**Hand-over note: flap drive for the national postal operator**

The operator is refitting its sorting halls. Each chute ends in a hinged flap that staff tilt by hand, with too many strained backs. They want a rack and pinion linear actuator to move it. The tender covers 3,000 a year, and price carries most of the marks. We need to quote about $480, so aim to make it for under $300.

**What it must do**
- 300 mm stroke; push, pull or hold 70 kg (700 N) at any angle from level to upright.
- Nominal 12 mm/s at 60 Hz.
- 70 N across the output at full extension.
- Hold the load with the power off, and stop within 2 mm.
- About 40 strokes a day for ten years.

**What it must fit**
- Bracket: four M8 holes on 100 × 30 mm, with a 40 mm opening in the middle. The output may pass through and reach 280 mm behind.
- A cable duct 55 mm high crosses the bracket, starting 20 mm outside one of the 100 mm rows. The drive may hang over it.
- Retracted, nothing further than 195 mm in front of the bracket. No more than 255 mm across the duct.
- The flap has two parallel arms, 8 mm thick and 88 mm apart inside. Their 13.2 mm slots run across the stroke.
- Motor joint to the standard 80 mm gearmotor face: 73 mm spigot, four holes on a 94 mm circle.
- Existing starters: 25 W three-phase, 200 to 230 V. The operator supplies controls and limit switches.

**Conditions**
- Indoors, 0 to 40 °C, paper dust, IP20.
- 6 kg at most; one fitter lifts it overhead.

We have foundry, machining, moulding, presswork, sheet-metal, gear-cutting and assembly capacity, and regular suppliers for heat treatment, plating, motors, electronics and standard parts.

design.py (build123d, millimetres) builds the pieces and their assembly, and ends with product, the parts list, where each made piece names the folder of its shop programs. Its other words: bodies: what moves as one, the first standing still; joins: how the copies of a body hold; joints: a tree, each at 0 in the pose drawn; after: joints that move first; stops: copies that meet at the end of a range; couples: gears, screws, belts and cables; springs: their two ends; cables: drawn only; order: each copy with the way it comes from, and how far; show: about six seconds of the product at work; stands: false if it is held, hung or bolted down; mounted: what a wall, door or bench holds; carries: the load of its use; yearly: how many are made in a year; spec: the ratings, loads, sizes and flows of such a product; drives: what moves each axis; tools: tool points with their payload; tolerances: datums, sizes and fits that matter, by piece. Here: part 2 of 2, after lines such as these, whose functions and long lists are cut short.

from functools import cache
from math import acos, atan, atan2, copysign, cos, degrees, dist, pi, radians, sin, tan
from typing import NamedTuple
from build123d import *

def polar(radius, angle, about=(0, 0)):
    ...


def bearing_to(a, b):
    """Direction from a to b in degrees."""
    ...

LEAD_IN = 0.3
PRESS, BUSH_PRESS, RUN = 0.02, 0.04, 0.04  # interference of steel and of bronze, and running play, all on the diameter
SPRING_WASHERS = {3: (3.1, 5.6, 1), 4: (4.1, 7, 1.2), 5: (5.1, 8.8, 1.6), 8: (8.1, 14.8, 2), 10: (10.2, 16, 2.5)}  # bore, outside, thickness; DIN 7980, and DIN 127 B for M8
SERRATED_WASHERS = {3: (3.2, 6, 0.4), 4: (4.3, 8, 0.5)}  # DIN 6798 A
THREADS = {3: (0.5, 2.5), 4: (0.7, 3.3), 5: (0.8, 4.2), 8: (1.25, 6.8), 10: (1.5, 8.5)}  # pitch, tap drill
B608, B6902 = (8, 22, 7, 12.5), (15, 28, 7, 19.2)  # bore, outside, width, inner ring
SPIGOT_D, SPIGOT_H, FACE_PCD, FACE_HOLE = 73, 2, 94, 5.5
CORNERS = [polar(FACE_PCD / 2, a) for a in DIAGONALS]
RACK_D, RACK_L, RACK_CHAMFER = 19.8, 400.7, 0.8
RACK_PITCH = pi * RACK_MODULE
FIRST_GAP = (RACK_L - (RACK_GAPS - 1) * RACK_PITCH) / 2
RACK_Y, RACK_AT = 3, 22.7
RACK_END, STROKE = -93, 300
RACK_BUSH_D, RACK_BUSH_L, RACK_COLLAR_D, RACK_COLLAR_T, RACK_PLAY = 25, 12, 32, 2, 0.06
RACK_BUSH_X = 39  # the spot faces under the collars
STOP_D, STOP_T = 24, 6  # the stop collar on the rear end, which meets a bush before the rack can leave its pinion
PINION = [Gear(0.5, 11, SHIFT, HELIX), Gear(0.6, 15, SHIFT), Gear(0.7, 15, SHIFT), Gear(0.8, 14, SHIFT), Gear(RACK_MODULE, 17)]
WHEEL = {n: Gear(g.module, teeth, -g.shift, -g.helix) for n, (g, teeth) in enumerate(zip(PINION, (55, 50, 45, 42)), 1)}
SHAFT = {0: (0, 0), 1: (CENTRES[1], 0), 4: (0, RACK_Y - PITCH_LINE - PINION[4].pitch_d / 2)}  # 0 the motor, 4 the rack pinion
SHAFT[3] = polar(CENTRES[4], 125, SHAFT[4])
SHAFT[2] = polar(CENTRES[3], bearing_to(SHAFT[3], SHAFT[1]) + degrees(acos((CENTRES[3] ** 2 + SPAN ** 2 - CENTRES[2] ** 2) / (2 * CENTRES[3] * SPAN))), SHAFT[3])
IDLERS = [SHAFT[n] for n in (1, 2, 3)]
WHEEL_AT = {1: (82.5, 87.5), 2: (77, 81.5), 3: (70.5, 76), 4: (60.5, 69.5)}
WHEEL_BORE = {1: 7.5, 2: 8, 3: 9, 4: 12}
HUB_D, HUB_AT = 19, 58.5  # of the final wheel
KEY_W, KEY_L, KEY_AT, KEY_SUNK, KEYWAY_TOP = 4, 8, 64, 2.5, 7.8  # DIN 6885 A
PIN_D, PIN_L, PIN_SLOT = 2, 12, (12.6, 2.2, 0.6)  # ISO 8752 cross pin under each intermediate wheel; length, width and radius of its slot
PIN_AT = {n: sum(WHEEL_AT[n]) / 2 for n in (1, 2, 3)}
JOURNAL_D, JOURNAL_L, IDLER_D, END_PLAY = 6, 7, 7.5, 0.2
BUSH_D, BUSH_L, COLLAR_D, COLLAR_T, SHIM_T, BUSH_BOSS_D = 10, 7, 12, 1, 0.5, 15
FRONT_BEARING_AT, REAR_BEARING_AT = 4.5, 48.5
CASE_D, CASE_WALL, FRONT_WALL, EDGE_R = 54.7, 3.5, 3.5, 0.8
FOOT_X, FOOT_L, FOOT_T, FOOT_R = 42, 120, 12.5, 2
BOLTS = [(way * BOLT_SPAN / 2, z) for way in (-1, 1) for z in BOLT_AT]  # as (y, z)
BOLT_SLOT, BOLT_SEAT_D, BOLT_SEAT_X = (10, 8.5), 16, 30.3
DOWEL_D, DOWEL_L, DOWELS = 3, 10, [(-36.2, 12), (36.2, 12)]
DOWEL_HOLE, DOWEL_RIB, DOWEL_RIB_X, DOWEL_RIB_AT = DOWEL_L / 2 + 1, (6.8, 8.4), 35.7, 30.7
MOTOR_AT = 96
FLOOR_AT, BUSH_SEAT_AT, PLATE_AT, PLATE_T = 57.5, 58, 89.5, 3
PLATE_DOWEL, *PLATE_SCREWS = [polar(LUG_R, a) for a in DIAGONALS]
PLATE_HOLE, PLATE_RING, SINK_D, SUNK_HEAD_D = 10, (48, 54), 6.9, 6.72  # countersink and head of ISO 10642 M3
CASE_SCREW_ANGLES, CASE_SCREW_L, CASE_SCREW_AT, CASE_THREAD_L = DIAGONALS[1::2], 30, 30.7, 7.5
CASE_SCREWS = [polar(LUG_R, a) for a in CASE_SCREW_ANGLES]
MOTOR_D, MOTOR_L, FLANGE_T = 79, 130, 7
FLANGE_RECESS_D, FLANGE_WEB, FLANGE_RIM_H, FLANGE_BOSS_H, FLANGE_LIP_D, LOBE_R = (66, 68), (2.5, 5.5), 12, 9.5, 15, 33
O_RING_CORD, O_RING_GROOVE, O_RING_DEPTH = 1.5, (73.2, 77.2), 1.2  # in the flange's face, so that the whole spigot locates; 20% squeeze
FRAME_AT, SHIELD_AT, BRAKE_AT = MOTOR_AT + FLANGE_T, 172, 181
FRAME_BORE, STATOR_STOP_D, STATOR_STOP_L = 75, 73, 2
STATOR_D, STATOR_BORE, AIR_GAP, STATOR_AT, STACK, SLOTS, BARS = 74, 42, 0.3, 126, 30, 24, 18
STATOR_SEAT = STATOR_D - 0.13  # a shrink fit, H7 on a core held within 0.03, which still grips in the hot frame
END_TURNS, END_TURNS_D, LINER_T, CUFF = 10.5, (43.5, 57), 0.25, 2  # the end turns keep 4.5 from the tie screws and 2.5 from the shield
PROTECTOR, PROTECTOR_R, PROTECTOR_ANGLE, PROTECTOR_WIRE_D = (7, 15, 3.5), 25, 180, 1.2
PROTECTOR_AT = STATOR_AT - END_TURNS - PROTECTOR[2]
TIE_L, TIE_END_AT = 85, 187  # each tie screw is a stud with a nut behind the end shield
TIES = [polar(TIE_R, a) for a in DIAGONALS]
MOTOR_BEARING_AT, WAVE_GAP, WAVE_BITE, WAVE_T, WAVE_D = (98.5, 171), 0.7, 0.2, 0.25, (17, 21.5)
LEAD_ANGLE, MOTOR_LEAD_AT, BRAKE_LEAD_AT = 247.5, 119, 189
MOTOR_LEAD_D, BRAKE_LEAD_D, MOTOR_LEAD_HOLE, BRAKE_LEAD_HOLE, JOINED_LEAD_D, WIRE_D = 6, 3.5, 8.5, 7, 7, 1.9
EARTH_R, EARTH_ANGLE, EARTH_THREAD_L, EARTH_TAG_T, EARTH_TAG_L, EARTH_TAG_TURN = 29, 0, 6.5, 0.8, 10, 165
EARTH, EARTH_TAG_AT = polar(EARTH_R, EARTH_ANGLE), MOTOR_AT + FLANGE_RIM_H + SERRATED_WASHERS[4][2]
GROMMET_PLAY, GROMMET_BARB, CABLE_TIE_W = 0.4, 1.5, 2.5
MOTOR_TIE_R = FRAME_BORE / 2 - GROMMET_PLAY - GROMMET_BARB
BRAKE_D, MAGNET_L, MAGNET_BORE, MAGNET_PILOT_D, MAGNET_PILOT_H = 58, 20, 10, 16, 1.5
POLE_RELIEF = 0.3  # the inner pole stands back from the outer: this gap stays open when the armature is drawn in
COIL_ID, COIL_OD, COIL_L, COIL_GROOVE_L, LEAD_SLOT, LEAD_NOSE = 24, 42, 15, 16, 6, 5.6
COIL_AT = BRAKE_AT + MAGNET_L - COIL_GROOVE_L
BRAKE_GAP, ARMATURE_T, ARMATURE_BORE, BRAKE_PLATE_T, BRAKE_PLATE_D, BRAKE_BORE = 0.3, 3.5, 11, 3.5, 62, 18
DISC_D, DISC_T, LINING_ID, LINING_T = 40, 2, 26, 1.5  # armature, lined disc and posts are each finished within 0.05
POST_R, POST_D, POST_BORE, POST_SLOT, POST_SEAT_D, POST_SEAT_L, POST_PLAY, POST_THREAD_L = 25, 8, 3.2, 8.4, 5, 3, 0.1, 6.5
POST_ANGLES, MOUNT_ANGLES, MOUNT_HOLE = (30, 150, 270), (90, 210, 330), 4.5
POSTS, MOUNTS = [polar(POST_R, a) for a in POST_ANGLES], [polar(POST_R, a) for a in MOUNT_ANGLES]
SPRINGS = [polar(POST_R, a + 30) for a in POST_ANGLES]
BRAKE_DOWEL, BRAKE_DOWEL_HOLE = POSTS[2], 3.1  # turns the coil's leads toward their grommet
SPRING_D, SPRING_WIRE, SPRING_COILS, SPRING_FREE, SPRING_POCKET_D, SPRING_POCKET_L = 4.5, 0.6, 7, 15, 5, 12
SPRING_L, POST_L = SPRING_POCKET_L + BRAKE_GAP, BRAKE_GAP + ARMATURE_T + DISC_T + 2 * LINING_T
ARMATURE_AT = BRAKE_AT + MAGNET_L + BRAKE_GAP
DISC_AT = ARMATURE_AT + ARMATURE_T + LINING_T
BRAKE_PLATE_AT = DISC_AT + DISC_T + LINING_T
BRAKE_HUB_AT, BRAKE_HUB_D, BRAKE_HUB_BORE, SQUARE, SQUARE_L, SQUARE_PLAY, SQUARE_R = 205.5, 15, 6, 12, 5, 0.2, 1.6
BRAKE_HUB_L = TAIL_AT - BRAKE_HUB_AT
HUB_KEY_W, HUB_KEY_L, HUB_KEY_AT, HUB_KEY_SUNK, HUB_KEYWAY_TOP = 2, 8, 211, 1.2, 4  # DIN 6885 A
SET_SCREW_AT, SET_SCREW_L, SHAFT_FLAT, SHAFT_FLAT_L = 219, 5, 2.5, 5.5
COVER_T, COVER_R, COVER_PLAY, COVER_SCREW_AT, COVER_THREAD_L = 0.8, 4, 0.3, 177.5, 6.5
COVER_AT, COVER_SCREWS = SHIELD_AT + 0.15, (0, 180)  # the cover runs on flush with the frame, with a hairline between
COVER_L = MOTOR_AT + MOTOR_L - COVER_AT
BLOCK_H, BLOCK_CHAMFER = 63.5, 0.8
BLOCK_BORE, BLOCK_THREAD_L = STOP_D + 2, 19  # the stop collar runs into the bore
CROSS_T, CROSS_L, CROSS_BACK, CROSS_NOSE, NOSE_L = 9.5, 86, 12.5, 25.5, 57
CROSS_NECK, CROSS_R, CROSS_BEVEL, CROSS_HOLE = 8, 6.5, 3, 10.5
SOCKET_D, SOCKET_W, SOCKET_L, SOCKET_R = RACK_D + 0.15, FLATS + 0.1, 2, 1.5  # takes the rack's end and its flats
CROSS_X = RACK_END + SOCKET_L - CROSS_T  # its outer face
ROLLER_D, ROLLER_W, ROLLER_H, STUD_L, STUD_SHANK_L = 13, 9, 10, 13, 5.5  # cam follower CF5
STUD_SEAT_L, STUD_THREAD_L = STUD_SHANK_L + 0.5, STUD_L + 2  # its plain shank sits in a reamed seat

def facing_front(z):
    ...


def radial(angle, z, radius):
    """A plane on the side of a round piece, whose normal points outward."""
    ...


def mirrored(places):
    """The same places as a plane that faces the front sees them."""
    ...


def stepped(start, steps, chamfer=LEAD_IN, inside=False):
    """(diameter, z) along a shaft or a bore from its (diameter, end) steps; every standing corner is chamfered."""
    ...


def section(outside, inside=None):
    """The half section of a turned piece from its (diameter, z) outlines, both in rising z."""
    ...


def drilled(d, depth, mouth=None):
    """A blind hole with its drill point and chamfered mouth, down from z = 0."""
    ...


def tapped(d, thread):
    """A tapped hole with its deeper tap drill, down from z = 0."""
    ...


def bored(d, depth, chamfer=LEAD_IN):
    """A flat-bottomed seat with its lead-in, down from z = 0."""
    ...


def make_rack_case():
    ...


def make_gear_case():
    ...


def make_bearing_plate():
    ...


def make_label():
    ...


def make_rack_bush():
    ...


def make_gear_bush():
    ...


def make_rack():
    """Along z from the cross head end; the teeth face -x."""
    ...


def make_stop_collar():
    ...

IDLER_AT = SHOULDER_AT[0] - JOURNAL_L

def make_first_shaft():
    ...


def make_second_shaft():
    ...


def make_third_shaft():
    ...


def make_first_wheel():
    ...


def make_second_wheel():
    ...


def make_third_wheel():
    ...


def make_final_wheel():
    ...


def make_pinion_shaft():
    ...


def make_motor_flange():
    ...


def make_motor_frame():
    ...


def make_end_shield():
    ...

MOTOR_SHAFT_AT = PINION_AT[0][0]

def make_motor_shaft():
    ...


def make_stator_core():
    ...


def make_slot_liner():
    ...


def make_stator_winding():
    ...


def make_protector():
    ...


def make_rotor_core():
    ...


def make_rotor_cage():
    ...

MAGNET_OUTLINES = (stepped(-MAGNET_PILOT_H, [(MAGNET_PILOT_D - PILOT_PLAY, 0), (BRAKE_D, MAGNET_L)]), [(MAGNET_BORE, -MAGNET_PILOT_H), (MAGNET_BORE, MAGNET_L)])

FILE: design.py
def make_brake_magnet():
    with BuildPart() as magnet:
        revolve(section(*MAGNET_OUTLINES), Axis.Z)
        poles = Plane.XY.offset(MAGNET_L)
        with BuildSketch(poles):
            Circle(COIL_OD / 2)
            Circle(COIL_ID / 2, mode=Mode.SUBTRACT)
        extrude(amount=-COIL_GROOVE_L, mode=Mode.SUBTRACT)
        with BuildSketch(poles):
            Circle(COIL_ID / 2 + 1)
        extrude(amount=-POLE_RELIEF, mode=Mode.SUBTRACT)
        with BuildSketch(poles):  # the coil's leads go down this slot
            with PolarLocations(POST_R, 1, LEAD_ANGLE):
                Rectangle(BRAKE_D - COIL_OD, LEAD_SLOT)
        extrude(amount=BRAKE_LEAD_AT - LEAD_SLOT / 2 - BRAKE_AT - MAGNET_L, mode=Mode.SUBTRACT)
        with Locations([(*p, MAGNET_L) for p in SPRINGS]):
            Hole(SPRING_POCKET_D / 2, SPRING_POCKET_L)
        with Locations([(*p, MAGNET_L) for p in POSTS]):
            add(bored(POST_SEAT_D, POST_SEAT_L), mode=Mode.SUBTRACT)
        with Locations([(*p, MAGNET_L - POST_SEAT_L) for p in POSTS]):
            add(tapped(3, POST_THREAD_L), mode=Mode.SUBTRACT)
        with Locations(MOUNTS):
            Hole(MOUNT_HOLE / 2)
        with Locations(facing_front(0)):
            with Locations(mirrored([BRAKE_DOWEL])):
                add(drilled(BRAKE_DOWEL_HOLE, DOWEL_HOLE), mode=Mode.SUBTRACT)
    return magnet.part


def make_brake_coil():
    """Its leads leave through a moulded nose, which keeps them off the magnet's edges."""
    with BuildPart() as coil:
        revolve(section(stepped(0, [(COIL_OD - 0.2, COIL_L)], 0.6), stepped(0, [(COIL_ID + 0.2, COIL_L)], 0.6, inside=True)), Axis.Z)
        with BuildSketch(radial(LEAD_ANGLE, BRAKE_LEAD_AT - COIL_AT, BRAKE_D / 2)):
            RectangleRounded(LEAD_NOSE, LEAD_NOSE, 1)
        extrude(amount=(COIL_OD - BRAKE_D) / 2 - 1)
    return coil.part


def slotted_disc(d, bore, angles):
    """A ring with an open slot at each angle, for a post or a screw's head."""
    with BuildSketch() as disc:
        Circle(d / 2)
        Circle(bore / 2, mode=Mode.SUBTRACT)
        with PolarLocations(POST_R + 4, len(angles), angles[0]):
            SlotCenterToCenter(8, POST_SLOT, mode=Mode.SUBTRACT)
    return disc.sketch


def make_armature():
    with BuildPart() as armature:
        extrude(slotted_disc(BRAKE_D, ARMATURE_BORE, POST_ANGLES + MOUNT_ANGLES), ARMATURE_T)
    return armature.part


def make_friction_disc():
    """The steel carrier of the two linings."""
    with BuildPart() as disc:
        with BuildSketch():
            Circle(DISC_D / 2)
            RectangleRounded(SQUARE + SQUARE_PLAY, SQUARE + SQUARE_PLAY, SQUARE_R, mode=Mode.SUBTRACT)
        extrude(amount=DISC_T)
    return disc.part


def make_brake_plate():
    with BuildPart() as plate:
        extrude(slotted_disc(BRAKE_PLATE_D, BRAKE_BORE, MOUNT_ANGLES), BRAKE_PLATE_T)
        with Locations([(*p, BRAKE_PLATE_T) for p in POSTS]):
            CounterSinkHole(POST_BORE / 2, SINK_D / 2, BRAKE_PLATE_T, 90)
    return plate.part


POST_END = 0.5 - POST_SEAT_L
POST_OUTLINES = stepped(POST_END, [(POST_SEAT_D - POST_PLAY, 0), (POST_D, POST_L)]), [(POST_BORE, POST_END), (POST_BORE, POST_L)]


def make_brake_post():
    """Its shoulder stands on z = 0, and its spigot lies in the magnet."""
    with BuildPart() as post:
        revolve(section(*POST_OUTLINES), Axis.Z)
    return post.part


def make_brake_spring():
    with BuildPart() as spring:
        with BuildSketch():
            Circle(SPRING_D / 2)
            Circle(SPRING_D / 2 - SPRING_WIRE, mode=Mode.SUBTRACT)
        extrude(amount=SPRING_L)
    return spring.part


BRAKE_HUB_OUTLINES = stepped(0, [(BRAKE_HUB_D, BRAKE_HUB_L)]), stepped(0, [(BRAKE_HUB_BORE, BRAKE_HUB_L)], inside=True)


def make_brake_hub():
    with BuildPart() as hub:
        revolve(section(*BRAKE_HUB_OUTLINES), Axis.Z)
        with BuildSketch():
            Circle(BRAKE_HUB_D)
            Rectangle(SQUARE, SQUARE, mode=Mode.SUBTRACT)
        extrude(amount=SQUARE_L, mode=Mode.SUBTRACT)
        Box(HUB_KEYWAY_TOP, HUB_KEY_W, BRAKE_HUB_L, align=(Align.MIN, Align.CENTER, Align.MIN), mode=Mode.SUBTRACT)
        with Locations(radial(0, SET_SCREW_AT - BRAKE_HUB_AT, BRAKE_HUB_D / 2)):
            Hole(1.5, BRAKE_HUB_D / 2)
    return hub.part


def cup(d, start, end, radius):
    """A round body along z with its far edge rounded."""
    with BuildPart() as body:
        with BuildSketch(Plane.XY.offset(start)):
            Circle(d / 2)
        extrude(amount=end - start)
        fillet(body.edges().sort_by(Axis.Z)[-1], radius)
    return body.part


COVER_HOLES = [(LEAD_ANGLE, BRAKE_LEAD_AT - COVER_AT, BRAKE_LEAD_HOLE)] + [(a, COVER_SCREW_AT - COVER_AT, 3.4) for a in COVER_SCREWS]


def make_brake_cover():
    with BuildPart() as cover:
        add(cup(MOTOR_D, 0, COVER_L, COVER_R))
        add(cup(MOTOR_D - 2 * COVER_T, 0, COVER_L - COVER_T, COVER_R - COVER_T), mode=Mode.SUBTRACT)
        for angle, z, d in COVER_HOLES:
            with Locations(radial(angle, z, MOTOR_D / 2)):
                Hole(d / 2, 3)
    return cover.part



def make_block():
    with BuildPart() as block:
        Box(FOOT_L, CASE_D, BLOCK_H, align=(Align.CENTER, Align.MIN, Align.MIN))
        chamfer(block.edges().filter_by(Axis.Z), BLOCK_CHAMFER)
        chamfer(block.edges().group_by(Axis.Z)[0] + block.edges().group_by(Axis.Z)[-1], BLOCK_CHAMFER / 2)
        with Locations((RACK_Y, RACK_AT)):
            Hole(BLOCK_BORE / 2)
        with Locations([Plane((*p, z), z_dir=(0, 0, way)) for p in BOLTS for z, way in ((0, -1), (BLOCK_H, 1))]):  # the far four go to the machine
            add(tapped(8, BLOCK_THREAD_L), mode=Mode.SUBTRACT)
    return block.part


def cross_head_outline():
    end = CROSS_L / 2
    half = [(NOSE_L / 2, -CROSS_NOSE), (NOSE_L / 2, -CROSS_NECK), (end, -CROSS_NECK), (end, CROSS_BACK)]
    with BuildSketch() as outline:
        Polygon(half + [(-x, y) for x, y in half[::-1]], align=None)
        fillet([v for v in outline.vertices() if abs(v.X) < end and v.Y == -CROSS_NECK], CROSS_R)
        chamfer([v for v in outline.vertices() if abs(v.X) == end], CROSS_BEVEL)
    return outline.sketch


def make_cross_head():
    with BuildPart() as head:
        extrude(cross_head_outline(), CROSS_T)
        with BuildSketch(Plane.XY.offset(CROSS_T)) as socket:
            Circle(SOCKET_D / 2)
            Rectangle(2 * SOCKET_D, SOCKET_W, mode=Mode.INTERSECT)
            fillet(socket.vertices(), SOCKET_R)
        extrude(amount=-SOCKET_L, mode=Mode.SUBTRACT)
        chamfer(head.faces().sort_by(Axis.Z)[-1].inner_wires()[0].edges(), LEAD_IN)
        Hole(CROSS_HOLE / 2)
        with Locations([Plane((way * CROSS_L / 2, 0, CROSS_T / 2), z_dir=(way, 0, 0)) for way in (-1, 1)]):
            add(tapped(5, STUD_THREAD_L), mode=Mode.SUBTRACT)
    return head.part


# Bought parts

def hex_socket(across, z):
    with BuildSketch(Plane.XY.offset(z)) as socket:
        RegularPolygon(across / 2, 6, major_radius=False)
    return socket.sketch


def shank(d, length):
    point = min(0.12 * d, 0.6)
    return [(d - 2 * point, -length), (d, point - length)]


def cap_screw(d, length):
    head, key = {3: (5.5, 2.5), 4: (7, 3), 5: (8.5, 4), 8: (13, 6), 10: (16, 8)}[d]
    with BuildPart() as screw:
        revolve(section(shank(d, length) + [(d, 0), (head, 0), (head, 0.9 * d), (head - 0.18 * d, d)]), Axis.Z)
        extrude(hex_socket(key, d), -0.55 * d, mode=Mode.SUBTRACT)
    return screw.part


def pan_screw(d, length):
    head, high = {3: (5.6, 2.4), 4: (8, 3.1)}[d]
    with BuildPart() as screw:
        revolve(section(shank(d, length) + [(d, 0), (head, 0), (head, 0.45 * high), (0.85 * head, 0.8 * high), (0.6 * head, high)]), Axis.Z)
        with BuildSketch(Plane.XY.offset(high)):
            Rectangle(d, 0.2 * d)
            Rectangle(0.2 * d, d)
        extrude(amount=-0.6 * high, mode=Mode.SUBTRACT)
    return screw.part


def sunk_screw(length):
    with BuildPart() as screw:
        revolve(section(shank(3, length) + [(3, (3 - SUNK_HEAD_D) / 2), (SUNK_HEAD_D, 0)]), Axis.Z)
        extrude(hex_socket(2, 0), -1.3, mode=Mode.SUBTRACT)
    return screw.part


def make_tie_screw():
    with BuildPart() as stud:
        revolve(section(stepped(-TIE_L, [(3, 0)])), Axis.Z)
    return stud.part


def make_tie_nut():
    with BuildPart() as nut:
        extrude(hex_socket(5.5, 0), 2.4)
        Hole(1.5)
    return nut.part


def make_set_screw():
    with BuildPart() as screw:
        revolve(section(shank(3, SET_SCREW_L) + [(3, 0)]), Axis.Z)
        extrude(hex_socket(1.5, 0), -1.5, mode=Mode.SUBTRACT)
    return screw.part


def ring(bore, d, high):
    with BuildPart() as washer:
        with BuildSketch():
            Circle(d / 2)
            Circle(bore / 2, mode=Mode.SUBTRACT)
        extrude(amount=high)
    return washer.part


def spring_washer(size):
    bore, d, t = SPRING_WASHERS[size]
    with BuildPart() as washer:
        add(ring(bore, d, t))
        with Locations((0, (bore + d) / 4, 0)):
            Box(0.1 * size, d / 2, 3 * t, rotation=(0, 20, 0), mode=Mode.SUBTRACT)
    return washer.part


def serrated_washer(size):
    bore, d, t = SERRATED_WASHERS[size]
    with BuildPart() as washer:
        with BuildSketch():
            Circle(d / 2)
            Circle(bore / 2, mode=Mode.SUBTRACT)
            with PolarLocations(d / 2, 10):
                Rectangle((d - bore) / 2, 0.3, mode=Mode.SUBTRACT)
        extrude(amount=t)
    return washer.part


def make_cross_pin():
    """As the hole has closed it; along z about its middle."""
    with BuildPart() as pin:
        revolve(section(stepped(-PIN_L / 2, [(PIN_D + 2 * PRESS, PIN_L / 2)], 0.2), [(0.6 * PIN_D, -PIN_L / 2), (0.6 * PIN_D, PIN_L / 2)]), Axis.Z)
        with Locations((PIN_D / 2, 0, 0)):
            Box(PIN_D, 0.15, PIN_L, mode=Mode.SUBTRACT)
    return pin.part


def make_wave_washer():
    # Three waves, 1.2 high when free, which press with 22 N in their gap; drawn only a little way into the shield
    swing = (WAVE_GAP + WAVE_BITE - WAVE_T) / 2
    rims = [Edge.make_spline([Vector(*polar(d / 2, a), swing * (1 - cos(radians(3 * a)))) for a in range(0, 360, 15)], periodic=True) for d in WAVE_D]
    with BuildPart() as washer:
        extrude(Face.make_surface_from_curves(*rims), WAVE_T, dir=(0, 0, 1))
    return washer.part


def inner_ring(bearing):
    return ring(bearing[0], bearing[3], bearing[2])


def outer_ring(bearing):
    _, d, width, inner = bearing
    with BuildPart() as outer:
        revolve(section(stepped(0, [(d, width)]), [(inner + 0.6, 0), (inner + 0.6, width)]), Axis.Z)
    return outer.part


def make_dowel():
    with BuildPart() as dowel:
        revolve(section(stepped(0, [(DOWEL_D, DOWEL_L)])), Axis.Z)
    return dowel.part


def parallel_key(width, length):
    with BuildPart() as key:
        with BuildSketch():
            SlotOverall(length, width)
        extrude(amount=width)
    return key.part


def make_o_ring():
    with BuildPart() as seal:
        Torus((SPIGOT_D + O_RING_CORD) / 2, O_RING_CORD / 2)
    return seal.part


def grommet(bore, hole, wall):
    """Its collar stands on z = 0, and its barb lies under the curved wall."""
    under = -wall - GROMMET_PLAY
    with BuildPart() as rubber:
        revolve(section([(hole, under - GROMMET_BARB), (hole + 1.6, under), (hole, under), (hole, 0), (hole + 3.5, 0), (hole + 3.5, 1.4), (hole + 2, 2.4)], [(bore, under - GROMMET_BARB), (bore, 2.4)]), Axis.Z)
    return rubber.part


def cable_tie(lead):
    """Drawn tight round a sleeve behind its grommet, so that a pull doesn't reach the winding."""
    with BuildPart() as tie:
        with BuildSketch():
            Circle(lead / 2 + 1)
            Rectangle(4, lead / 2 + 3.5, align=(Align.CENTER, Align.MAX))
            Circle(lead / 2, mode=Mode.SUBTRACT)
        extrude(amount=-CABLE_TIE_W)
    return tie.part


def make_earth_tag():
    with BuildPart() as tag:
        with BuildSketch():
            Circle(4)
            Rectangle(3.4, EARTH_TAG_L, align=(Align.CENTER, Align.MIN))
            Circle(2.15, mode=Mode.SUBTRACT)
        extrude(amount=EARTH_TAG_T)
    return tag.part


ROLLER_AT = (ROLLER_H - ROLLER_W) / 2


def make_follower_stud():
    with BuildPart() as stud:
        revolve(section(shank(5, STUD_L) + [(5, 0), (9.4, 0), (9.4, 1.2), (7, 1.2), (7, ROLLER_H - 1.2), (9.4, ROLLER_H - 1.2), (9.4, ROLLER_H)]), Axis.Z)
        extrude(hex_socket(3, ROLLER_H), -3, mode=Mode.SUBTRACT)
    return stud.part


def make_follower_roller():
    low, high = 1.25, ROLLER_H - 1.25
    bore = [(9.7, ROLLER_AT), (9.7, low), (7.06, low), (7.06, high), (9.7, high), (9.7, ROLLER_AT + ROLLER_W)]
    with BuildPart() as roller:
        revolve(section(stepped(ROLLER_AT, [(ROLLER_D, ROLLER_AT + ROLLER_W)], 0.4), bore), Axis.Z)
    return roller.part


# Places

HEAD = Location((0, 0, FOOT_L / 2), (-90, 0, 0))
FLIP = Rot(180, 0, 0)


def at(z, place=(0, 0), turn=0):
    return HEAD * Pos(*place, z) * Rot(Z=turn)


def along_rack(x, place=(RACK_Y, RACK_AT)):
    return HEAD * Plane.YZ.offset(x).location * Pos(*place)


def on_side(angle, z, radius):
    return HEAD * radial(angle, z, radius).location


def point(z, place=(0, 0)):
    return list(at(z, place).position)


def wire_to_sleeve(z, start, radius, side):
    """A lead inside the motor: from its start round the front of the end turns, and out into the thick sleeve. side: 1 from a greater angle, -1 from a smaller."""
    angle = bearing_to((0, 0), start) % 360
    near = LEAD_ANGLE + side * 20
    run = [(start, angle), (polar(radius, (angle + near) / 2), (angle + near) / 2), (polar(radius, near), near)]
    return [*(["frame", point(z, place), way_out(a - side * 90)] for place, a in run),
            ["frame", point(MOTOR_LEAD_AT - 1.5, polar(MOTOR_TIE_R - CABLE_TIE_W, LEAD_ANGLE + side * 2)), way_out(LEAD_ANGLE)]]


def way_out(angle):
    return [cos(radians(angle)), 0, -sin(radians(angle))]


# Each gear's turn, so that its teeth stand in the gaps of its mate
TO_GAP = (RACK_END + FIRST_GAP + RACK_PITCH / 2) % RACK_PITCH - RACK_PITCH / 2
TURN = {4: 90 - degrees(TO_GAP / (PINION[4].pitch_d / 2))}
for n in (3, 2, 1, 0):
    line, teeth = bearing_to(SHAFT[n + 1], SHAFT[n]), PINION[n].teeth
    TURN[n] = (line + 180 + 180 / teeth - (TURN[n + 1] - line) * WHEEL[n + 1].teeth / teeth) % (360 / teeth)

if __name__ == "__main__":
    rack_bush, gear_bush, dowel, liner = make_rack_bush(), make_gear_bush(), make_dowel(), make_slot_liner()
    inner, outer, shim = inner_ring(B608), outer_ring(B608), ring(JOURNAL_D, COLLAR_D, SHIM_T)
    plate_screw, motor_screw, motor_washer, tie_screw = sunk_screw(10), cap_screw(5, 60), ring(5.3, 10, 1), make_tie_screw()
    post, spring, brake_screw, cover_screw = make_brake_post(), make_brake_spring(), cap_screw(4, 30), pan_screw(3, 6)
    case_screw, post_screw, lining, sunk = cap_screw(3, CASE_SCREW_L), sunk_screw(20), ring(LINING_ID, DISC_D, LINING_T), (SINK_D - SUNK_HEAD_D) / 2
    foot_screw, end_screw, stud, roller, cross_pin = cap_screw(8, 30), cap_screw(10, 20), make_follower_stud(), make_follower_roller(), make_cross_pin()
    lock, cover_washer, tie_nut = {size: spring_washer(size) for size in SPRING_WASHERS}, serrated_washer(3), make_tie_nut()
    lock_t, frame_wall = {size: t for size, (_, _, t) in SPRING_WASHERS.items()}, (MOTOR_D - FRAME_BORE) / 2
    bearings_608 = [at(FRONT_BEARING_AT, SHAFT[4]), at(MOTOR_BEARING_AT[0]), at(MOTOR_BEARING_AT[1])]
    followers = [along_rack(CROSS_X + CROSS_T / 2) * Rot(Y=way * 90) * Pos(Z=CROSS_L / 2) for way in (-1, 1)]
    assembly = Compound(children=[
        at(0) * make_rack_case(),  # Rack case-1
        at(0) * make_label(),  # Label plate-1
        along_rack(-RACK_BUSH_X) * FLIP * rack_bush,  # Rack bush-1
        along_rack(RACK_BUSH_X) * rack_bush,  # Rack bush-2
        along_rack(RACK_END) * make_rack(),  # Rack-1
        *[at(CASE_D - DOWEL_L / 2, p) * dowel for p in DOWELS],  # Dowel
        at(PLATE_AT + PLATE_T - DOWEL_L, PLATE_DOWEL) * dowel,  # Dowel-3
        at(BRAKE_AT - DOWEL_L / 2, BRAKE_DOWEL) * dowel,  # Dowel-4
        at(FRONT_BEARING_AT, SHAFT[4], TURN[4]) * make_pinion_shaft(),  # Pinion shaft-1
        *[place * inner for place in bearings_608],  # Bearing 608 inner
        *[place * outer for place in bearings_608],  # Bearing 608 outer
        at(REAR_BEARING_AT, SHAFT[4]) * inner_ring(B6902),  # Bearing 6902 inner-1
        at(REAR_BEARING_AT, SHAFT[4]) * outer_ring(B6902),  # Bearing 6902 outer-1
        at(0, SHAFT[4], TURN[4]) * radial(0, KEY_AT, WHEEL_BORE[4] / 2 - KEY_SUNK).location * parallel_key(KEY_W, KEY_L),  # Key-1
        at(CASE_D) * make_gear_case(),  # Gear case-1
        *[at(CASE_SCREW_AT, p) * FLIP * case_screw for p in CASE_SCREWS],  # Case screw
        *[at(BUSH_SEAT_AT, p) * gear_bush for p in IDLERS],  # Gear bush
        *[at(PLATE_AT, p) * FLIP * gear_bush for p in IDLERS],  # Gear bush
        *[at(z, p) * shim for z in (BUSH_SEAT_AT + COLLAR_T, PLATE_AT - COLLAR_T - SHIM_T) for p in IDLERS],  # Thrust washer
        at(HUB_AT, SHAFT[4], TURN[4]) * make_final_wheel(),  # Final wheel-1
        at(IDLER_AT, SHAFT[3], TURN[3]) * make_third_shaft(),  # Third shaft-1
        at(WHEEL_AT[3][0], SHAFT[3], TURN[3]) * make_third_wheel(),  # Third wheel-1
        at(IDLER_AT, SHAFT[2], TURN[2]) * make_second_shaft(),  # Second shaft-1
        at(WHEEL_AT[2][0], SHAFT[2], TURN[2]) * make_second_wheel(),  # Second wheel-1
        at(IDLER_AT, SHAFT[1], TURN[1]) * make_first_shaft(),  # First shaft-1
        at(WHEEL_AT[1][0], SHAFT[1], TURN[1]) * make_first_wheel(),  # First wheel-1
        *[at(0, SHAFT[n], TURN[n]) * radial(0, z, 0).location * cross_pin for n, z in PIN_AT.items()],  # Cross pin
        at(PLATE_AT) * make_bearing_plate(),  # Bearing plate-1
        *[at(PLATE_AT + PLATE_T - sunk, p) * plate_screw for p in PLATE_SCREWS],  # Plate screw
        at(MOTOR_AT + O_RING_DEPTH / 2) * make_o_ring(),  # O-ring-1
        at(MOTOR_AT) * make_motor_flange(),  # Motor flange-1
        *[at(FRAME_AT, p) * motor_washer for p in CORNERS],  # Motor washer
        *[at(FRAME_AT + 1, p) * lock[5] for p in CORNERS],  # Motor lock washer
        *[at(FRAME_AT + 1 + lock_t[5], p) * motor_screw for p in CORNERS],  # Motor screw
        at(MOTOR_AT + FLANGE_RIM_H, EARTH) * serrated_washer(4),  # Earth washer-1
        at(EARTH_TAG_AT, EARTH, EARTH_TAG_TURN) * make_earth_tag(),  # Earth tag-1
        at(EARTH_TAG_AT + EARTH_TAG_T, EARTH) * pan_screw(4, 6),  # Earth screw-1
        at(FRAME_AT) * make_motor_frame(),  # Motor frame-1
        at(STATOR_AT) * make_stator_core(),  # Stator core-1
        at(STATOR_AT) * make_stator_winding(),  # Stator winding-1
        *[at(STATOR_AT, turn=360 * (k + 0.5) / SLOTS) * liner for k in range(SLOTS)],  # Slot liner
        at(PROTECTOR_AT, polar(PROTECTOR_R, PROTECTOR_ANGLE), PROTECTOR_ANGLE) * make_protector(),  # Thermal protector-1
        at(MOTOR_SHAFT_AT, turn=TURN[0]) * make_motor_shaft(),  # Motor shaft-1
        at(STATOR_AT) * make_rotor_core(),  # Rotor core-1
        at(STATOR_AT) * make_rotor_cage(),  # Rotor cage-1
        at(MOTOR_BEARING_AT[1] + B608[2]) * make_wave_washer(),  # Wave washer-1
        at(SHIELD_AT) * make_end_shield(),  # End shield-1
        *[at(BRAKE_AT, p) * lock[3] for p in TIES],  # Tie lock washer
        *[at(TIE_END_AT, p) * tie_screw for p in TIES],  # Tie screw
        *[at(BRAKE_AT + lock_t[3], p) * tie_nut for p in TIES],  # Tie nut
        at(BRAKE_AT) * make_brake_magnet(),  # Brake magnet-1
        at(COIL_AT) * make_brake_coil(),  # Brake coil-1
        *[at(ARMATURE_AT - SPRING_L, p) * spring for p in SPRINGS],  # Brake spring
        *[at(BRAKE_AT + MAGNET_L, p) * post for p in POSTS],  # Brake post
        at(ARMATURE_AT) * make_armature(),  # Armature-1
        at(DISC_AT, turn=TURN[0]) * make_friction_disc(),  # Friction disc-1
        *[at(z) * lining for z in (DISC_AT - LINING_T, DISC_AT + DISC_T)],  # Brake lining
        at(BRAKE_PLATE_AT) * make_brake_plate(),  # Brake plate-1
        *[at(BRAKE_PLATE_AT + BRAKE_PLATE_T - sunk, p) * post_screw for p in POSTS],  # Post screw
        *[at(BRAKE_AT + MAGNET_L, p) * lock[4] for p in MOUNTS],  # Small lock washer
        *[at(BRAKE_AT + MAGNET_L + lock_t[4], p) * brake_screw for p in MOUNTS],  # Brake screw
        on_side(TURN[0], HUB_KEY_AT, BRAKE_HUB_BORE / 2 - HUB_KEY_SUNK) * parallel_key(HUB_KEY_W, HUB_KEY_L),  # Hub key-1
        at(BRAKE_HUB_AT, turn=TURN[0]) * make_brake_hub(),  # Brake hub-1
        on_side(TURN[0], SET_SCREW_AT, SHAFT_FLAT + SET_SCREW_L) * make_set_screw(),  # Set screw-1
        at(COVER_AT) * make_brake_cover(),  # Brake cover-1
        *[on_side(a, COVER_SCREW_AT, MOTOR_D / 2) * cover_washer for a in COVER_SCREWS],  # Cover washer
        *[on_side(a, COVER_SCREW_AT, MOTOR_D / 2 + SERRATED_WASHERS[3][2]) * cover_screw for a in COVER_SCREWS],  # Cover screw
        on_side(LEAD_ANGLE, MOTOR_LEAD_AT, MOTOR_D / 2) * grommet(MOTOR_LEAD_D, MOTOR_LEAD_HOLE, frame_wall),  # Motor grommet-1
        on_side(LEAD_ANGLE, BRAKE_LEAD_AT, MOTOR_D / 2) * grommet(BRAKE_LEAD_D, BRAKE_LEAD_HOLE, COVER_T),  # Brake grommet-1
        on_side(LEAD_ANGLE, MOTOR_LEAD_AT, MOTOR_TIE_R) * cable_tie(MOTOR_LEAD_D),  # Motor lead tie-1
        on_side(LEAD_ANGLE, BRAKE_LEAD_AT, MOTOR_D / 2 - COVER_T - GROMMET_PLAY - GROMMET_BARB) * cable_tie(BRAKE_LEAD_D),  # Brake lead tie-1
        along_rack(FOOT_X, (0, 0)) * make_block(),  # Block-1
        *[along_rack(BOLT_SEAT_X, p) * FLIP * lock[8] for p in BOLTS],  # Foot lock washer
        *[along_rack(BOLT_SEAT_X - lock_t[8], p) * FLIP * foot_screw for p in BOLTS],  # Foot screw
        along_rack(CROSS_X) * make_cross_head(),  # Cross head-1
        along_rack(CROSS_X) * FLIP * lock[10],  # Rack end washer-1
        along_rack(CROSS_X - lock_t[10]) * FLIP * end_screw,  # Rack end screw-1
        along_rack(RACK_END + RACK_L) * make_stop_collar(),  # Stop collar-1
        along_rack(RACK_END + RACK_L + STOP_T) * lock[10],  # Rack end washer-2
        along_rack(RACK_END + RACK_L + STOP_T + lock_t[10]) * end_screw,  # Rack end screw-2
        *[place * stud for place in followers],  # Follower stud
        *[place * roller for place in followers],  # Follower roller
    ])


def made(name, material, finish, **more):
    return {name: {"folder": name.lower().replace(" ", "_"), "material": material, "finish": finish, **more}}


def bought(name, what, finish=None, **more):
    return {name: {"bought": what, **({"finish": finish} if finish else {}), **more}}


def copies(name, first, last=None):
    return [f"{name}-{n}" for n in (range(first, last + 1) if last else range(1, first + 1))]


def put(what, way=None, travel=None, **more):
    return {"put": [what] if isinstance(what, str) else what, **({"from": way, "travel": travel} if way else {}), **more}


def group(name, *steps):
    return {"group": name, "steps": list(steps)}


def bearing(size, n):
    return [f"Bearing {size} inner-{n}", f"Bearing {size} outer-{n}"]


def mesh(follows, drive, n, pinion, gear):
    return {"follows": follows, "drive": drive, "ratio": -WHEEL[n].teeth / PINION[n - 1].teeth, "between": [pinion, gear]}

CASE_PAINT, MOTOR_PAINT, BLACK, PHOSPHATED = "#24283a paint", "#2b2c36 paint", "blackened steel", "#55585a steel"
DIE_CAST, GEAR_STEEL, FREE_STEEL = "aluminium A380", "case-hardening steel 16MnCr5", "free-cutting steel 11SMnPb30"
MOTOR_SET = "frameless induction motor 74 x 30, 25 W four-pole three-phase 200-230 V 0.25 A, class B, with thermal protector 130 C on two leads of its own"
FOLLOWER = "cam follower CF5, 13 x 9, stud M5 x 13"
REAR, FRONT, RIGHT, LEFT, UP, DOWN = [0, 1, 0], [0, -1, 0], [1, 0, 0], [-1, 0, 0], [0, 0, 1], [0, 0, -1]
SPARE = (RACK_L - SOCKET_L - 2 * (RACK_BUSH_X + RACK_COLLAR_T) - STROKE) / 2  # rack left outside the bushes at each end of the stroke
STROKE_IN = round(-RACK_END - SOCKET_L - RACK_BUSH_X - RACK_COLLAR_T - SPARE)
THRUST, SIDE_LOAD = 700, 70
IDLER_NAMES = {3: "Third", 2: "Second", 1: "First"}
RACK_CENTRE = point(RACK_AT, (0, RACK_Y))
LEAD_OUT = way_out(LEAD_ANGLE)
JOINED_SLEEVE = [["frame", [-49, 150, 117], [-0.86, 0.39, 0.33]], ["frame", [-86, 162, 125.5], [-0.95, 0.3, 0.05]], ["frame", [-100, 166, 122], [-0.8, 0.2, -0.55]]]

product = {
    "name": "Rack and pinion linear actuator",
    "yearly": 3000,
    "pieces": {
        **made("Rack case", DIE_CAST, CASE_PAINT), **made("Gear case", DIE_CAST, CASE_PAINT), **made("Bearing plate", DIE_CAST, "aluminium"),
        **made("Label plate", "PC", "#0a9440 plastic"),
        **made("Rack", "steel C45", "#5c5a5c steel"),
        **made("Rack bush", "sintered bronze", "bronze"), **made("Gear bush", "sintered bronze", "bronze"),
        **made("Pinion shaft", GEAR_STEEL, "steel"), **made("Final wheel", GEAR_STEEL, "steel"),
        **made("Third shaft", GEAR_STEEL, "steel"), **made("Third wheel", GEAR_STEEL, "steel"),
        **made("Second shaft", GEAR_STEEL, "steel"), **made("Second wheel", GEAR_STEEL, "steel"),
        **made("First shaft", GEAR_STEEL, "steel"), **made("First wheel", GEAR_STEEL, "steel"),
        **made("Motor flange", DIE_CAST, MOTOR_PAINT), **made("End shield", DIE_CAST, "aluminium"),
        **made("Motor frame", "aluminium 6063-T6", MOTOR_PAINT),
        **made("Motor shaft", "alloy steel 42CrMo4", "steel"),
        **made("Brake magnet", FREE_STEEL, "zinc steel"), **made("Armature", "mild steel S235", PHOSPHATED), **made("Brake plate", "mild steel S235", PHOSPHATED),
        **made("Friction disc", "mild steel S235", PHOSPHATED),
        **made("Brake hub", FREE_STEEL, BLACK), **made("Brake post", FREE_STEEL, "zinc steel"), **made("Brake spring", "spring steel", "steel"), **made("Brake cover", "steel DC01", MOTOR_PAINT),
        **made("Block", "aluminium 6061-T6", "aluminium"), **made("Cross head", "aluminium 6061-T6", "aluminium"),
        **made("Stop collar", FREE_STEEL, BLACK),
        **bought("Stator core", MOTOR_SET, "steel", material="electrical steel M400-50A", grams=515),
        **bought("Stator winding", MOTOR_SET, "copper", material="copper", grams=200),
        **bought("Slot liner", MOTOR_SET, "white plastic", material="PET", grams=0.2),
        **bought("Thermal protector", MOTOR_SET, "white plastic", grams=2),
        **bought("Rotor core", MOTOR_SET, "steel", material="electrical steel M400-50A", grams=250),
        **bought("Rotor cage", MOTOR_SET, "aluminium", material="aluminium", grams=34),
        **bought("Brake coil", "brake coil 42 x 24 x 15, 200-230 V 7 W, potted, with rectifier", "copper", material="copper", grams=75),
        **bought("Brake lining", "moulded friction lining ring 40 x 26 x 1.5, asbestos-free, friction 0.35 dry on steel, to 200 C", "#6b4a2b plastic", grams=2),
        # The ball bearings are of the sealed kind, 2RS, which keeps the gears' grease out of the motor
        **bought("Bearing 608 inner", "BEARING 608"), **bought("Bearing 608 outer", "BEARING 608"),
        **bought("Bearing 6902 inner", "BEARING 6902"), **bought("Bearing 6902 outer", "BEARING 6902"),
        **bought("Wave washer", "wave spring washer 17 x 21.5 x 0.25, 1.2 high, for bearing 608", "steel", material="spring steel", grams=0.27, flexible=True),
        **bought("Thrust washer", "shim washer DIN 988 6 x 12 x 0.5, hardened", "steel", material="spring steel", grams=0.3),
        **bought("Key", "parallel key DIN 6885 A 4 x 4 x 8", "steel", material="steel C45", grams=1),
        **bought("Hub key", "parallel key DIN 6885 A 2 x 2 x 8", "steel", material="steel C45", grams=0.24),
        **bought("Cross pin", "spring pin ISO 8752 2 x 12", BLACK, material="spring steel", grams=0.2),
        **bought("Dowel", "ISO2338 3x10"), **bought("O-ring", "ORING 73x1.5", material="rubber NBR"),
        **bought("Plate screw", "ISO10642 M3x10"), **bought("Motor screw", "ISO4762 M5x60"), **bought("Motor washer", "ISO7089 M5"),
        **bought("Tie screw", "ROD M3x85"), **bought("Tie nut", "ISO4032 M3"), **bought("Brake screw", "ISO4762 M4x30"), **bought("Set screw", "ISO4026 M3x5"),
        **bought("Case screw", "ISO4762 M3x30"), **bought("Post screw", "ISO10642 M3x20"),
        **bought("Cover screw", "ISO7045 M3x6", BLACK), **bought("Earth screw", "ISO7045 M4x6"),
        **bought("Earth tag", "ring terminal M4 for the earth lead", "brass", material="brass", grams=0.35),
        **bought("Motor grommet", "rubber grommet 6 x 8.5", "black rubber", material="rubber NBR", grams=0.5),
        **bought("Brake grommet", "rubber grommet 3.5 x 7", "black rubber", material="rubber NBR", grams=0.3),
        **bought("Foot screw", "ISO4762 M8x30", BLACK), **bought("Rack end screw", "ISO4762 M10x20", BLACK),
        **bought("Foot lock washer", "spring lock washer DIN 127 B M8", "steel", material="spring steel", grams=1.7),
        **bought("Rack end washer", "spring lock washer DIN 7980 M10", BLACK, material="spring steel", grams=2.2),
        **bought("Motor lock washer", "spring lock washer DIN 7980 M5", "steel", material="spring steel", grams=0.4),
        **bought("Small lock washer", "spring lock washer DIN 7980 M4", "steel", material="spring steel", grams=0.2),
        **bought("Tie lock washer", "spring lock washer DIN 7980 M3", "steel", material="spring steel", grams=0.1),
        **bought("Earth washer", "serrated lock washer DIN 6798 A M4", "zinc steel", material="spring steel", grams=0.13),
        **bought("Cover washer", "serrated lock washer DIN 6798 A M3", BLACK, material="spring steel", grams=0.06),
        **bought("Motor lead tie", "cable tie 2.5, heat-stabilised", "black plastic", material="PA6", grams=0.1),
        **bought("Brake lead tie", "cable tie 2.5, heat-stabilised", "black plastic", material="PA6", grams=0.1),
        **bought("Follower stud", FOLLOWER, BLACK, material="steel", grams=5, threads=[{"male": True, "d": 5, "pitch": THREADS[5][0], "from": [0, 0, -STUD_SHANK_L], "to": [0, 0, -STUD_L]}]),
        **bought("Follower roller", FOLLOWER, BLACK, material="steel", grams=6),
    },
    "bodies": {
        "frame": ["Rack case-1"],
        "rack": ["Rack-1", "Cross head-1", "Stop collar-1", *copies("Rack end washer", 2), *copies("Rack end screw", 2), *copies("Follower stud", 2)],
        "pinion": ["Pinion shaft-1", "Final wheel-1", "Key-1", "Bearing 608 inner-1", "Bearing 6902 inner-1"],
        "third shaft": ["Third shaft-1", "Third wheel-1", "Cross pin-3"],
        "second shaft": ["Second shaft-1", "Second wheel-1", "Cross pin-2"],
        "first shaft": ["First shaft-1", "First wheel-1", "Cross pin-1"],
        "rotor": ["Motor shaft-1", "Rotor core-1", "Rotor cage-1", *copies("Bearing 608 inner", 2, 3), "Hub key-1", "Brake hub-1", "Set screw-1",
                  "Friction disc-1", *copies("Brake lining", 2)],  # the disc also floats along the hub's square
        "armature": ["Armature-1"],
        "upper roller": ["Follower roller-1"],
        "lower roller": ["Follower roller-2"],
    },
    "joins": [
        ["Label plate-1", "Rack case-1", "glue"],
        ["Brake coil-1", "Brake magnet-1", "glue"],  # potted in class B epoxy
        *[[face, "Friction disc-1", "glue"] for face in copies("Brake lining", 2)],  # bonded hot with phenolic adhesive and ground to thickness
        *[[bush, "Rack case-1", "press"] for bush in copies("Rack bush", 2)],
        *[[bush, "Gear case-1", "press"] for bush in copies("Gear bush", 3)],
        *[[bush, "Bearing plate-1", "press"] for bush in copies("Gear bush", 4, 6)],
        *[[pin, "Rack case-1", "press"] for pin in copies("Dowel", 2)], ["Dowel-3", "Gear case-1", "press"], ["Dowel-4", "End shield-1", "press"],
        *[[piece, f"{name} shaft-1", "press"] for n, name in IDLER_NAMES.items() for piece in (f"{name} wheel-1", f"Cross pin-{n}")],
        ["Final wheel-1", "Pinion shaft-1", "press"], ["Bearing 608 inner-1", "Pinion shaft-1", "press"], ["Bearing 6902 inner-1", "Pinion shaft-1", "press"],
        *[[inner, "Motor shaft-1", "press"] for inner in copies("Bearing 608 inner", 2, 3)],
        ["Rotor core-1", "Motor shaft-1", "press"],
        ["Stator core-1", "Motor frame-1", "press"],  # dropped into the frame at 150 C and shrunk in
        ["Motor grommet-1", "Motor frame-1", "snap"], ["Brake grommet-1", "Brake cover-1", "snap"],
    ],
    "joints": [
        {"name": "rack", "type": "slide", "on": "frame", "moves": "rack", "at": RACK_CENTRE, "axis": RIGHT, "range": [STROKE_IN - STROKE, STROKE_IN], "after": {"brake": BRAKE_GAP}},
        *[{"name": name, "type": "hinge", "on": "frame", "moves": name, "at": point(z, SHAFT[n]), "axis": REAR}
          for name, n, z in (("pinion", 4, RACK_AT), ("third shaft", 3, WHEEL_AT[3][0]), ("second shaft", 2, WHEEL_AT[2][0]), ("first shaft", 1, WHEEL_AT[1][0]), ("rotor", 0, STATOR_AT))],
        {"name": "brake", "type": "slide", "on": "frame", "moves": "armature", "at": point(ARMATURE_AT), "axis": FRONT, "range": [0, BRAKE_GAP]},
        *[{"name": name, "type": "hinge", "on": "rack", "moves": name, "at": point(RACK_AT, (CROSS_X + CROSS_T / 2, RACK_Y + way * (CROSS_L + ROLLER_H) / 2)), "axis": UP}
          for name, way in (("upper roller", -1), ("lower roller", 1))],
    ],
    "stops": [
        {"joint": "brake", "at": 0, "between": ["Armature-1", "Brake lining-1"]},
        {"joint": "brake", "at": BRAKE_GAP, "between": ["Armature-1", "Brake magnet-1"]},
    ],
    "couples": [
        {"follows": "pinion", "drive": "rack", "ratio": -360 / (pi * PINION[4].pitch_d), "between": ["Pinion shaft-1", "Rack-1"]},
        mesh("third shaft", "pinion", 4, "Third shaft-1", "Final wheel-1"),
        mesh("second shaft", "third shaft", 3, "Second shaft-1", "Third wheel-1"),
        mesh("first shaft", "second shaft", 2, "First shaft-1", "Second wheel-1"),
        mesh("rotor", "first shaft", 1, "Motor shaft-1", "First wheel-1"),
    ],
    "springs": [{"copy": f"Brake spring-{n}", "from": ["frame", point(ARMATURE_AT - SPRING_L, p)], "to": ["armature", point(ARMATURE_AT, p)]} for n, p in enumerate(SPRINGS, 1)],
    # The brake: 3 x 8.6 N x 2 faces x 0.35 x 16.7 mm = 0.30 N m, against 0.05 N m that 700 N would put on it through lossless gears.
    # Its coil, hot and at 180 V, pulls with 50 N across the gap. The relieved pole leaves 2 N of remanent pull against 29 N of springs,
    # and lets the armature go 55 ms after the AC leads are opened: the rack runs on 1.0 mm unloaded, and 1.2 mm when it lowers 70 kg.
    # The coil works the armature; only the rack is an axis of the controller. The user's limit switches end its stroke; 8 mm further on,
    # the cross head or the stop collar meets a rack bush.
    "drives": [{"joint": "rack", "by": ["Stator core-1", "Rotor core-1"], "rated": THRUST, "peak": 1300, "speed": 12, "brake": True}],
    "tools": [{"on": "Cross head-1", "at": point(RACK_AT, (CROSS_X, RACK_Y)), "payload_kg": 70}],
    # Rail 1: 200-230 V three-phase, 0.25 A, from a motor circuit breaker and two interlocked reversing contactors in the user's cabinet,
    #   by three AWG 20 leads in the thick sleeve to the stator winding, whose star point is soldered.
    # Rail 2: 200-230 V single-phase, 0.04 A, taken behind that breaker, through a 0.5 A fuse and a further pole of those contactors,
    #   by two AWG 22 leads in the thin sleeve to the brake coil. The brake is released only while the motor is fed.
    # Rail 3: 24 V, 0.3 A, for the contactors' coils, through a self-holding relay. In series with that relay's coil lie the stop button,
    #   the breaker's auxiliary contact and the thermal protector (normally closed, by two AWG 26 leads in the thick sleeve).
    #   Any of them, or a broken lead, drops both contactors: motor and brake coil go dead together and the springs hold the load.
    #   Only the reset button sets the relay again, so a protector that cools doesn't restart the axis. Each limit switch breaks one contactor's coil,
    #   and in series with it lies a button that must be held down in full view of the flap.
    # Earth: a lead in the thick sleeve to its own screw in the motor flange; bare joint faces and serrated washers bond frame, cases and cover to it.
    "cables": [
        {"d": MOTOR_LEAD_D, "finish": "#33343c rubber", "through": [
            ["frame", point(MOTOR_LEAD_AT, polar(END_TURNS_D[1] / 2, LEAD_ANGLE)), LEAD_OUT], ["frame", point(MOTOR_LEAD_AT, polar(40, LEAD_ANGLE)), LEAD_OUT],
            ["frame", [-29, 130, 106], [-0.65, 0.7, 0.3]], *JOINED_SLEEVE]},
        {"d": BRAKE_LEAD_D, "finish": "black rubber", "through": [
            ["frame", point(BRAKE_LEAD_AT, polar(BRAKE_D / 2, LEAD_ANGLE)), LEAD_OUT], ["frame", point(BRAKE_LEAD_AT, polar(40, LEAD_ANGLE)), LEAD_OUT],
            ["frame", [-26, 180, 103.5], [-0.65, -0.74, 0.17]], ["frame", [-42, 159, 112], [-0.6, -0.65, 0.45]], ["frame", [-54, 152, 118.5], [-0.95, 0, 0.3]]]},
        {"d": JOINED_LEAD_D, "finish": "#2a2a30 rubber", "through": JOINED_SLEEVE},  # shrink tube over both sleeves
        {"d": WIRE_D, "finish": "#7fae2a plastic", "through": wire_to_sleeve(EARTH_TAG_AT + EARTH_TAG_T + WIRE_D / 2, polar(EARTH_TAG_L - 1, EARTH_TAG_TURN + 90, EARTH), EARTH_R - 1, 1)},
        *[{"d": PROTECTOR_WIRE_D, "finish": "blue plastic", "through": wire_to_sleeve(PROTECTOR_AT + PROTECTOR[2] / 2, polar(PROTECTOR[1] / 2, PROTECTOR_ANGLE + 90, polar(r, PROTECTOR_ANGLE)), r + 2, -1)}
          for r in (PROTECTOR_R - 1, PROTECTOR_R + 1)],
    ],
    "order": [
        put("Rack case-1"),
        put("Rack bush-1", LEFT, 20), put("Rack bush-2", RIGHT, 20), put(copies("Dowel", 2), REAR, 10),  # all bushes go in on a sizing mandrel, which keeps their bores
        group("pinion", put("Pinion shaft-1"), put(bearing(608, 1), FRONT, 15), put(bearing(6902, 1), REAR, 25), put("Key-1", way_out(TURN[4]), 15)),
        *[group(name, put(f"{name} shaft-1"), put(f"Cross pin-{n}", way_out(TURN[n]), 15), put(f"{name} wheel-1", REAR, 30)) for n, name in IDLER_NAMES.items()],
        group("plate", put("Bearing plate-1"), put(copies("Gear bush", 4, 6), FRONT, 10)),
        group("gear case",
              put("Gear case-1"), put(copies("Gear bush", 3), REAR, 50), put("Dowel-3", REAR, 20), put(copies("Thrust washer", 3), REAR, 45),
              put("@pinion", FRONT, 30), put("Final wheel-1", REAR, 45),  # the shaft's end stands on the anvil, so no bearing takes the force
              *[put(f"@{name}", REAR, 50) for name in IDLER_NAMES.values()], put(copies("Thrust washer", 4, 6), REAR, 15),
              put("@plate", REAR, 15), put(copies("Plate screw", 3), REAR, 20)),  # greased first; these screws take thread locker
        put("@gear case", REAR, 60), put(copies("Case screw", 2), FRONT, 65),  # with thread locker
        put("Rack-1", RIGHT, 145),  # teeth to the pinion; it turns the gears as it goes in, before the motor is on
        group("stator", put("Motor frame-1"), put(["Stator core-1", "Stator winding-1", *copies("Slot liner", SLOTS), "Thermal protector-1"], REAR, 70),
              put("Motor grommet-1", LEAD_OUT, 10), put("Motor lead tie-1", in_place="tied")),  # leads and tie lie 16 inside the frame's open front
        group("rotor", put("Motor shaft-1"), put(["Rotor core-1", "Rotor cage-1"], REAR, 100), put(bearing(608, 2), FRONT, 30), put(bearing(608, 3), REAR, 55),
              put("Hub key-1", way_out(TURN[0]), 10)),
        group("disc", put("Friction disc-1"), put("Brake lining-1", FRONT, 10), put("Brake lining-2", REAR, 10)),
        group("brake",  # built poles up on a square mandrel, which centres the disc; the screws take thread locker; gap and torque are checked here
              put("Brake magnet-1"), put("Brake coil-1", REAR, 20), put(copies("Brake post", 3), REAR, 15), put(copies("Brake spring", 3), REAR, 25),
              put("Armature-1", REAR, 15), put("@disc", REAR, 15), put("Brake plate-1", REAR, 10), put(copies("Post screw", 3), REAR, 25)),
        group("shield", put("End shield-1"), put("Dowel-4", REAR, 10)),
        group("motor",  # the earth lead is 60 long inside, so its tag is screwed down while the flange still lies beside the frame
              put("Motor flange-1"), put("Earth washer-1", REAR, 10), put("Earth tag-1", REAR, 10), put("Earth screw-1", REAR, 10),
              put("@stator", REAR, 15), put("@rotor", REAR, 100),
              put("Wave washer-1", REAR, 50), put("@shield", REAR, 60),
              put(copies("Tie screw", 4), REAR, 125), put(copies("Tie lock washer", 4), REAR, 45), put(copies("Tie nut", 4), REAR, 45),
              put("@brake", REAR, 45), put(copies("Small lock washer", 3), REAR, 25), put(copies("Brake screw", 3), REAR, 55),
              put("Brake hub-1", REAR, 20), put("Set screw-1", way_out(TURN[0]), 45),  # the hub goes home on the shaft's shoulder; with thread locker
              put("Brake lead tie-1", in_place="tied"), put("Brake cover-1", REAR, 50),
              *[put(f"Cover {what}-{n}", way, 10) for n, way in ((1, RIGHT), (2, LEFT)) for what in ("washer", "screw")],
              put("Brake grommet-1", LEAD_OUT, 10), put("O-ring-1", FRONT, 20)),
        put("@motor", REAR, 20, lead=PINION[0].lead, at=point(MOTOR_AT)),
        put(copies("Motor washer", 4), REAR, 130), put(copies("Motor lock washer", 4), REAR, 130), put(copies("Motor screw", 4), REAR, 190),
        put("Block-1", RIGHT, 275), put(copies("Foot lock washer", 4), LEFT, 75), put(copies("Foot screw", 4), LEFT, 100),  # a sleeve on the rack centres the block's bore until these are tight, so that the stop collar runs in freely
        group("cross head", put("Cross head-1"), put(["Follower stud-1", "Follower roller-1"], UP, 20), put(["Follower stud-2", "Follower roller-2"], DOWN, 20)),
        put("@cross head", LEFT, 15), put("Rack end washer-1", LEFT, 10), put("Rack end screw-1", LEFT, 25),  # studs and both end screws take thread locker; the rack is held by its flats
        put("Stop collar-1", RIGHT, 15), put("Rack end washer-2", RIGHT, 10), put("Rack end screw-2", RIGHT, 25),
        put("Label plate-1", FRONT, 10),
    ],
    "show": [
        {"move": {"brake": BRAKE_GAP}, "seconds": 0.3},
        {"move": {"rack": STROKE_IN - STROKE}, "seconds": 2.4, "steady": True},
        {"move": {"rack": STROKE_IN}, "seconds": 2.8, "steady": True},
        {"move": {"rack": 0}, "seconds": 0.4, "steady": True},
        {"move": {"brake": 0}, "seconds": 0.3},
    ],
    "carries": [{"on": ["Cross head-1"], "newtons": THRUST, "way": RIGHT}],
    "stands": False,
    "mounted": ["Block-1"],
    "tolerances": {"Motor frame": {"features": [{"at": [STATOR_SEAT / 2, 0, STATOR_AT + STACK / 2 - FRAME_AT], "size": "H7"}]}},
    "spec": {
        "grams": 5200,
        "size": [439, 229, FOOT_L],
        "volts": 230, "watts": 25, "ip": 20,
        "mates": [["Rack-1", "M10"], ["Block-1", "M8"], ["Motor flange-1", "PCD 94"]],
        "loads": [{"on": "Cross head-1", "newtons": THRUST, "way": RIGHT}, {"on": "Cross head-1", "newtons": SIDE_LOAD, "way": DOWN}, {"joint": "pinion", "newton_metres": 7.4}],
    },
}
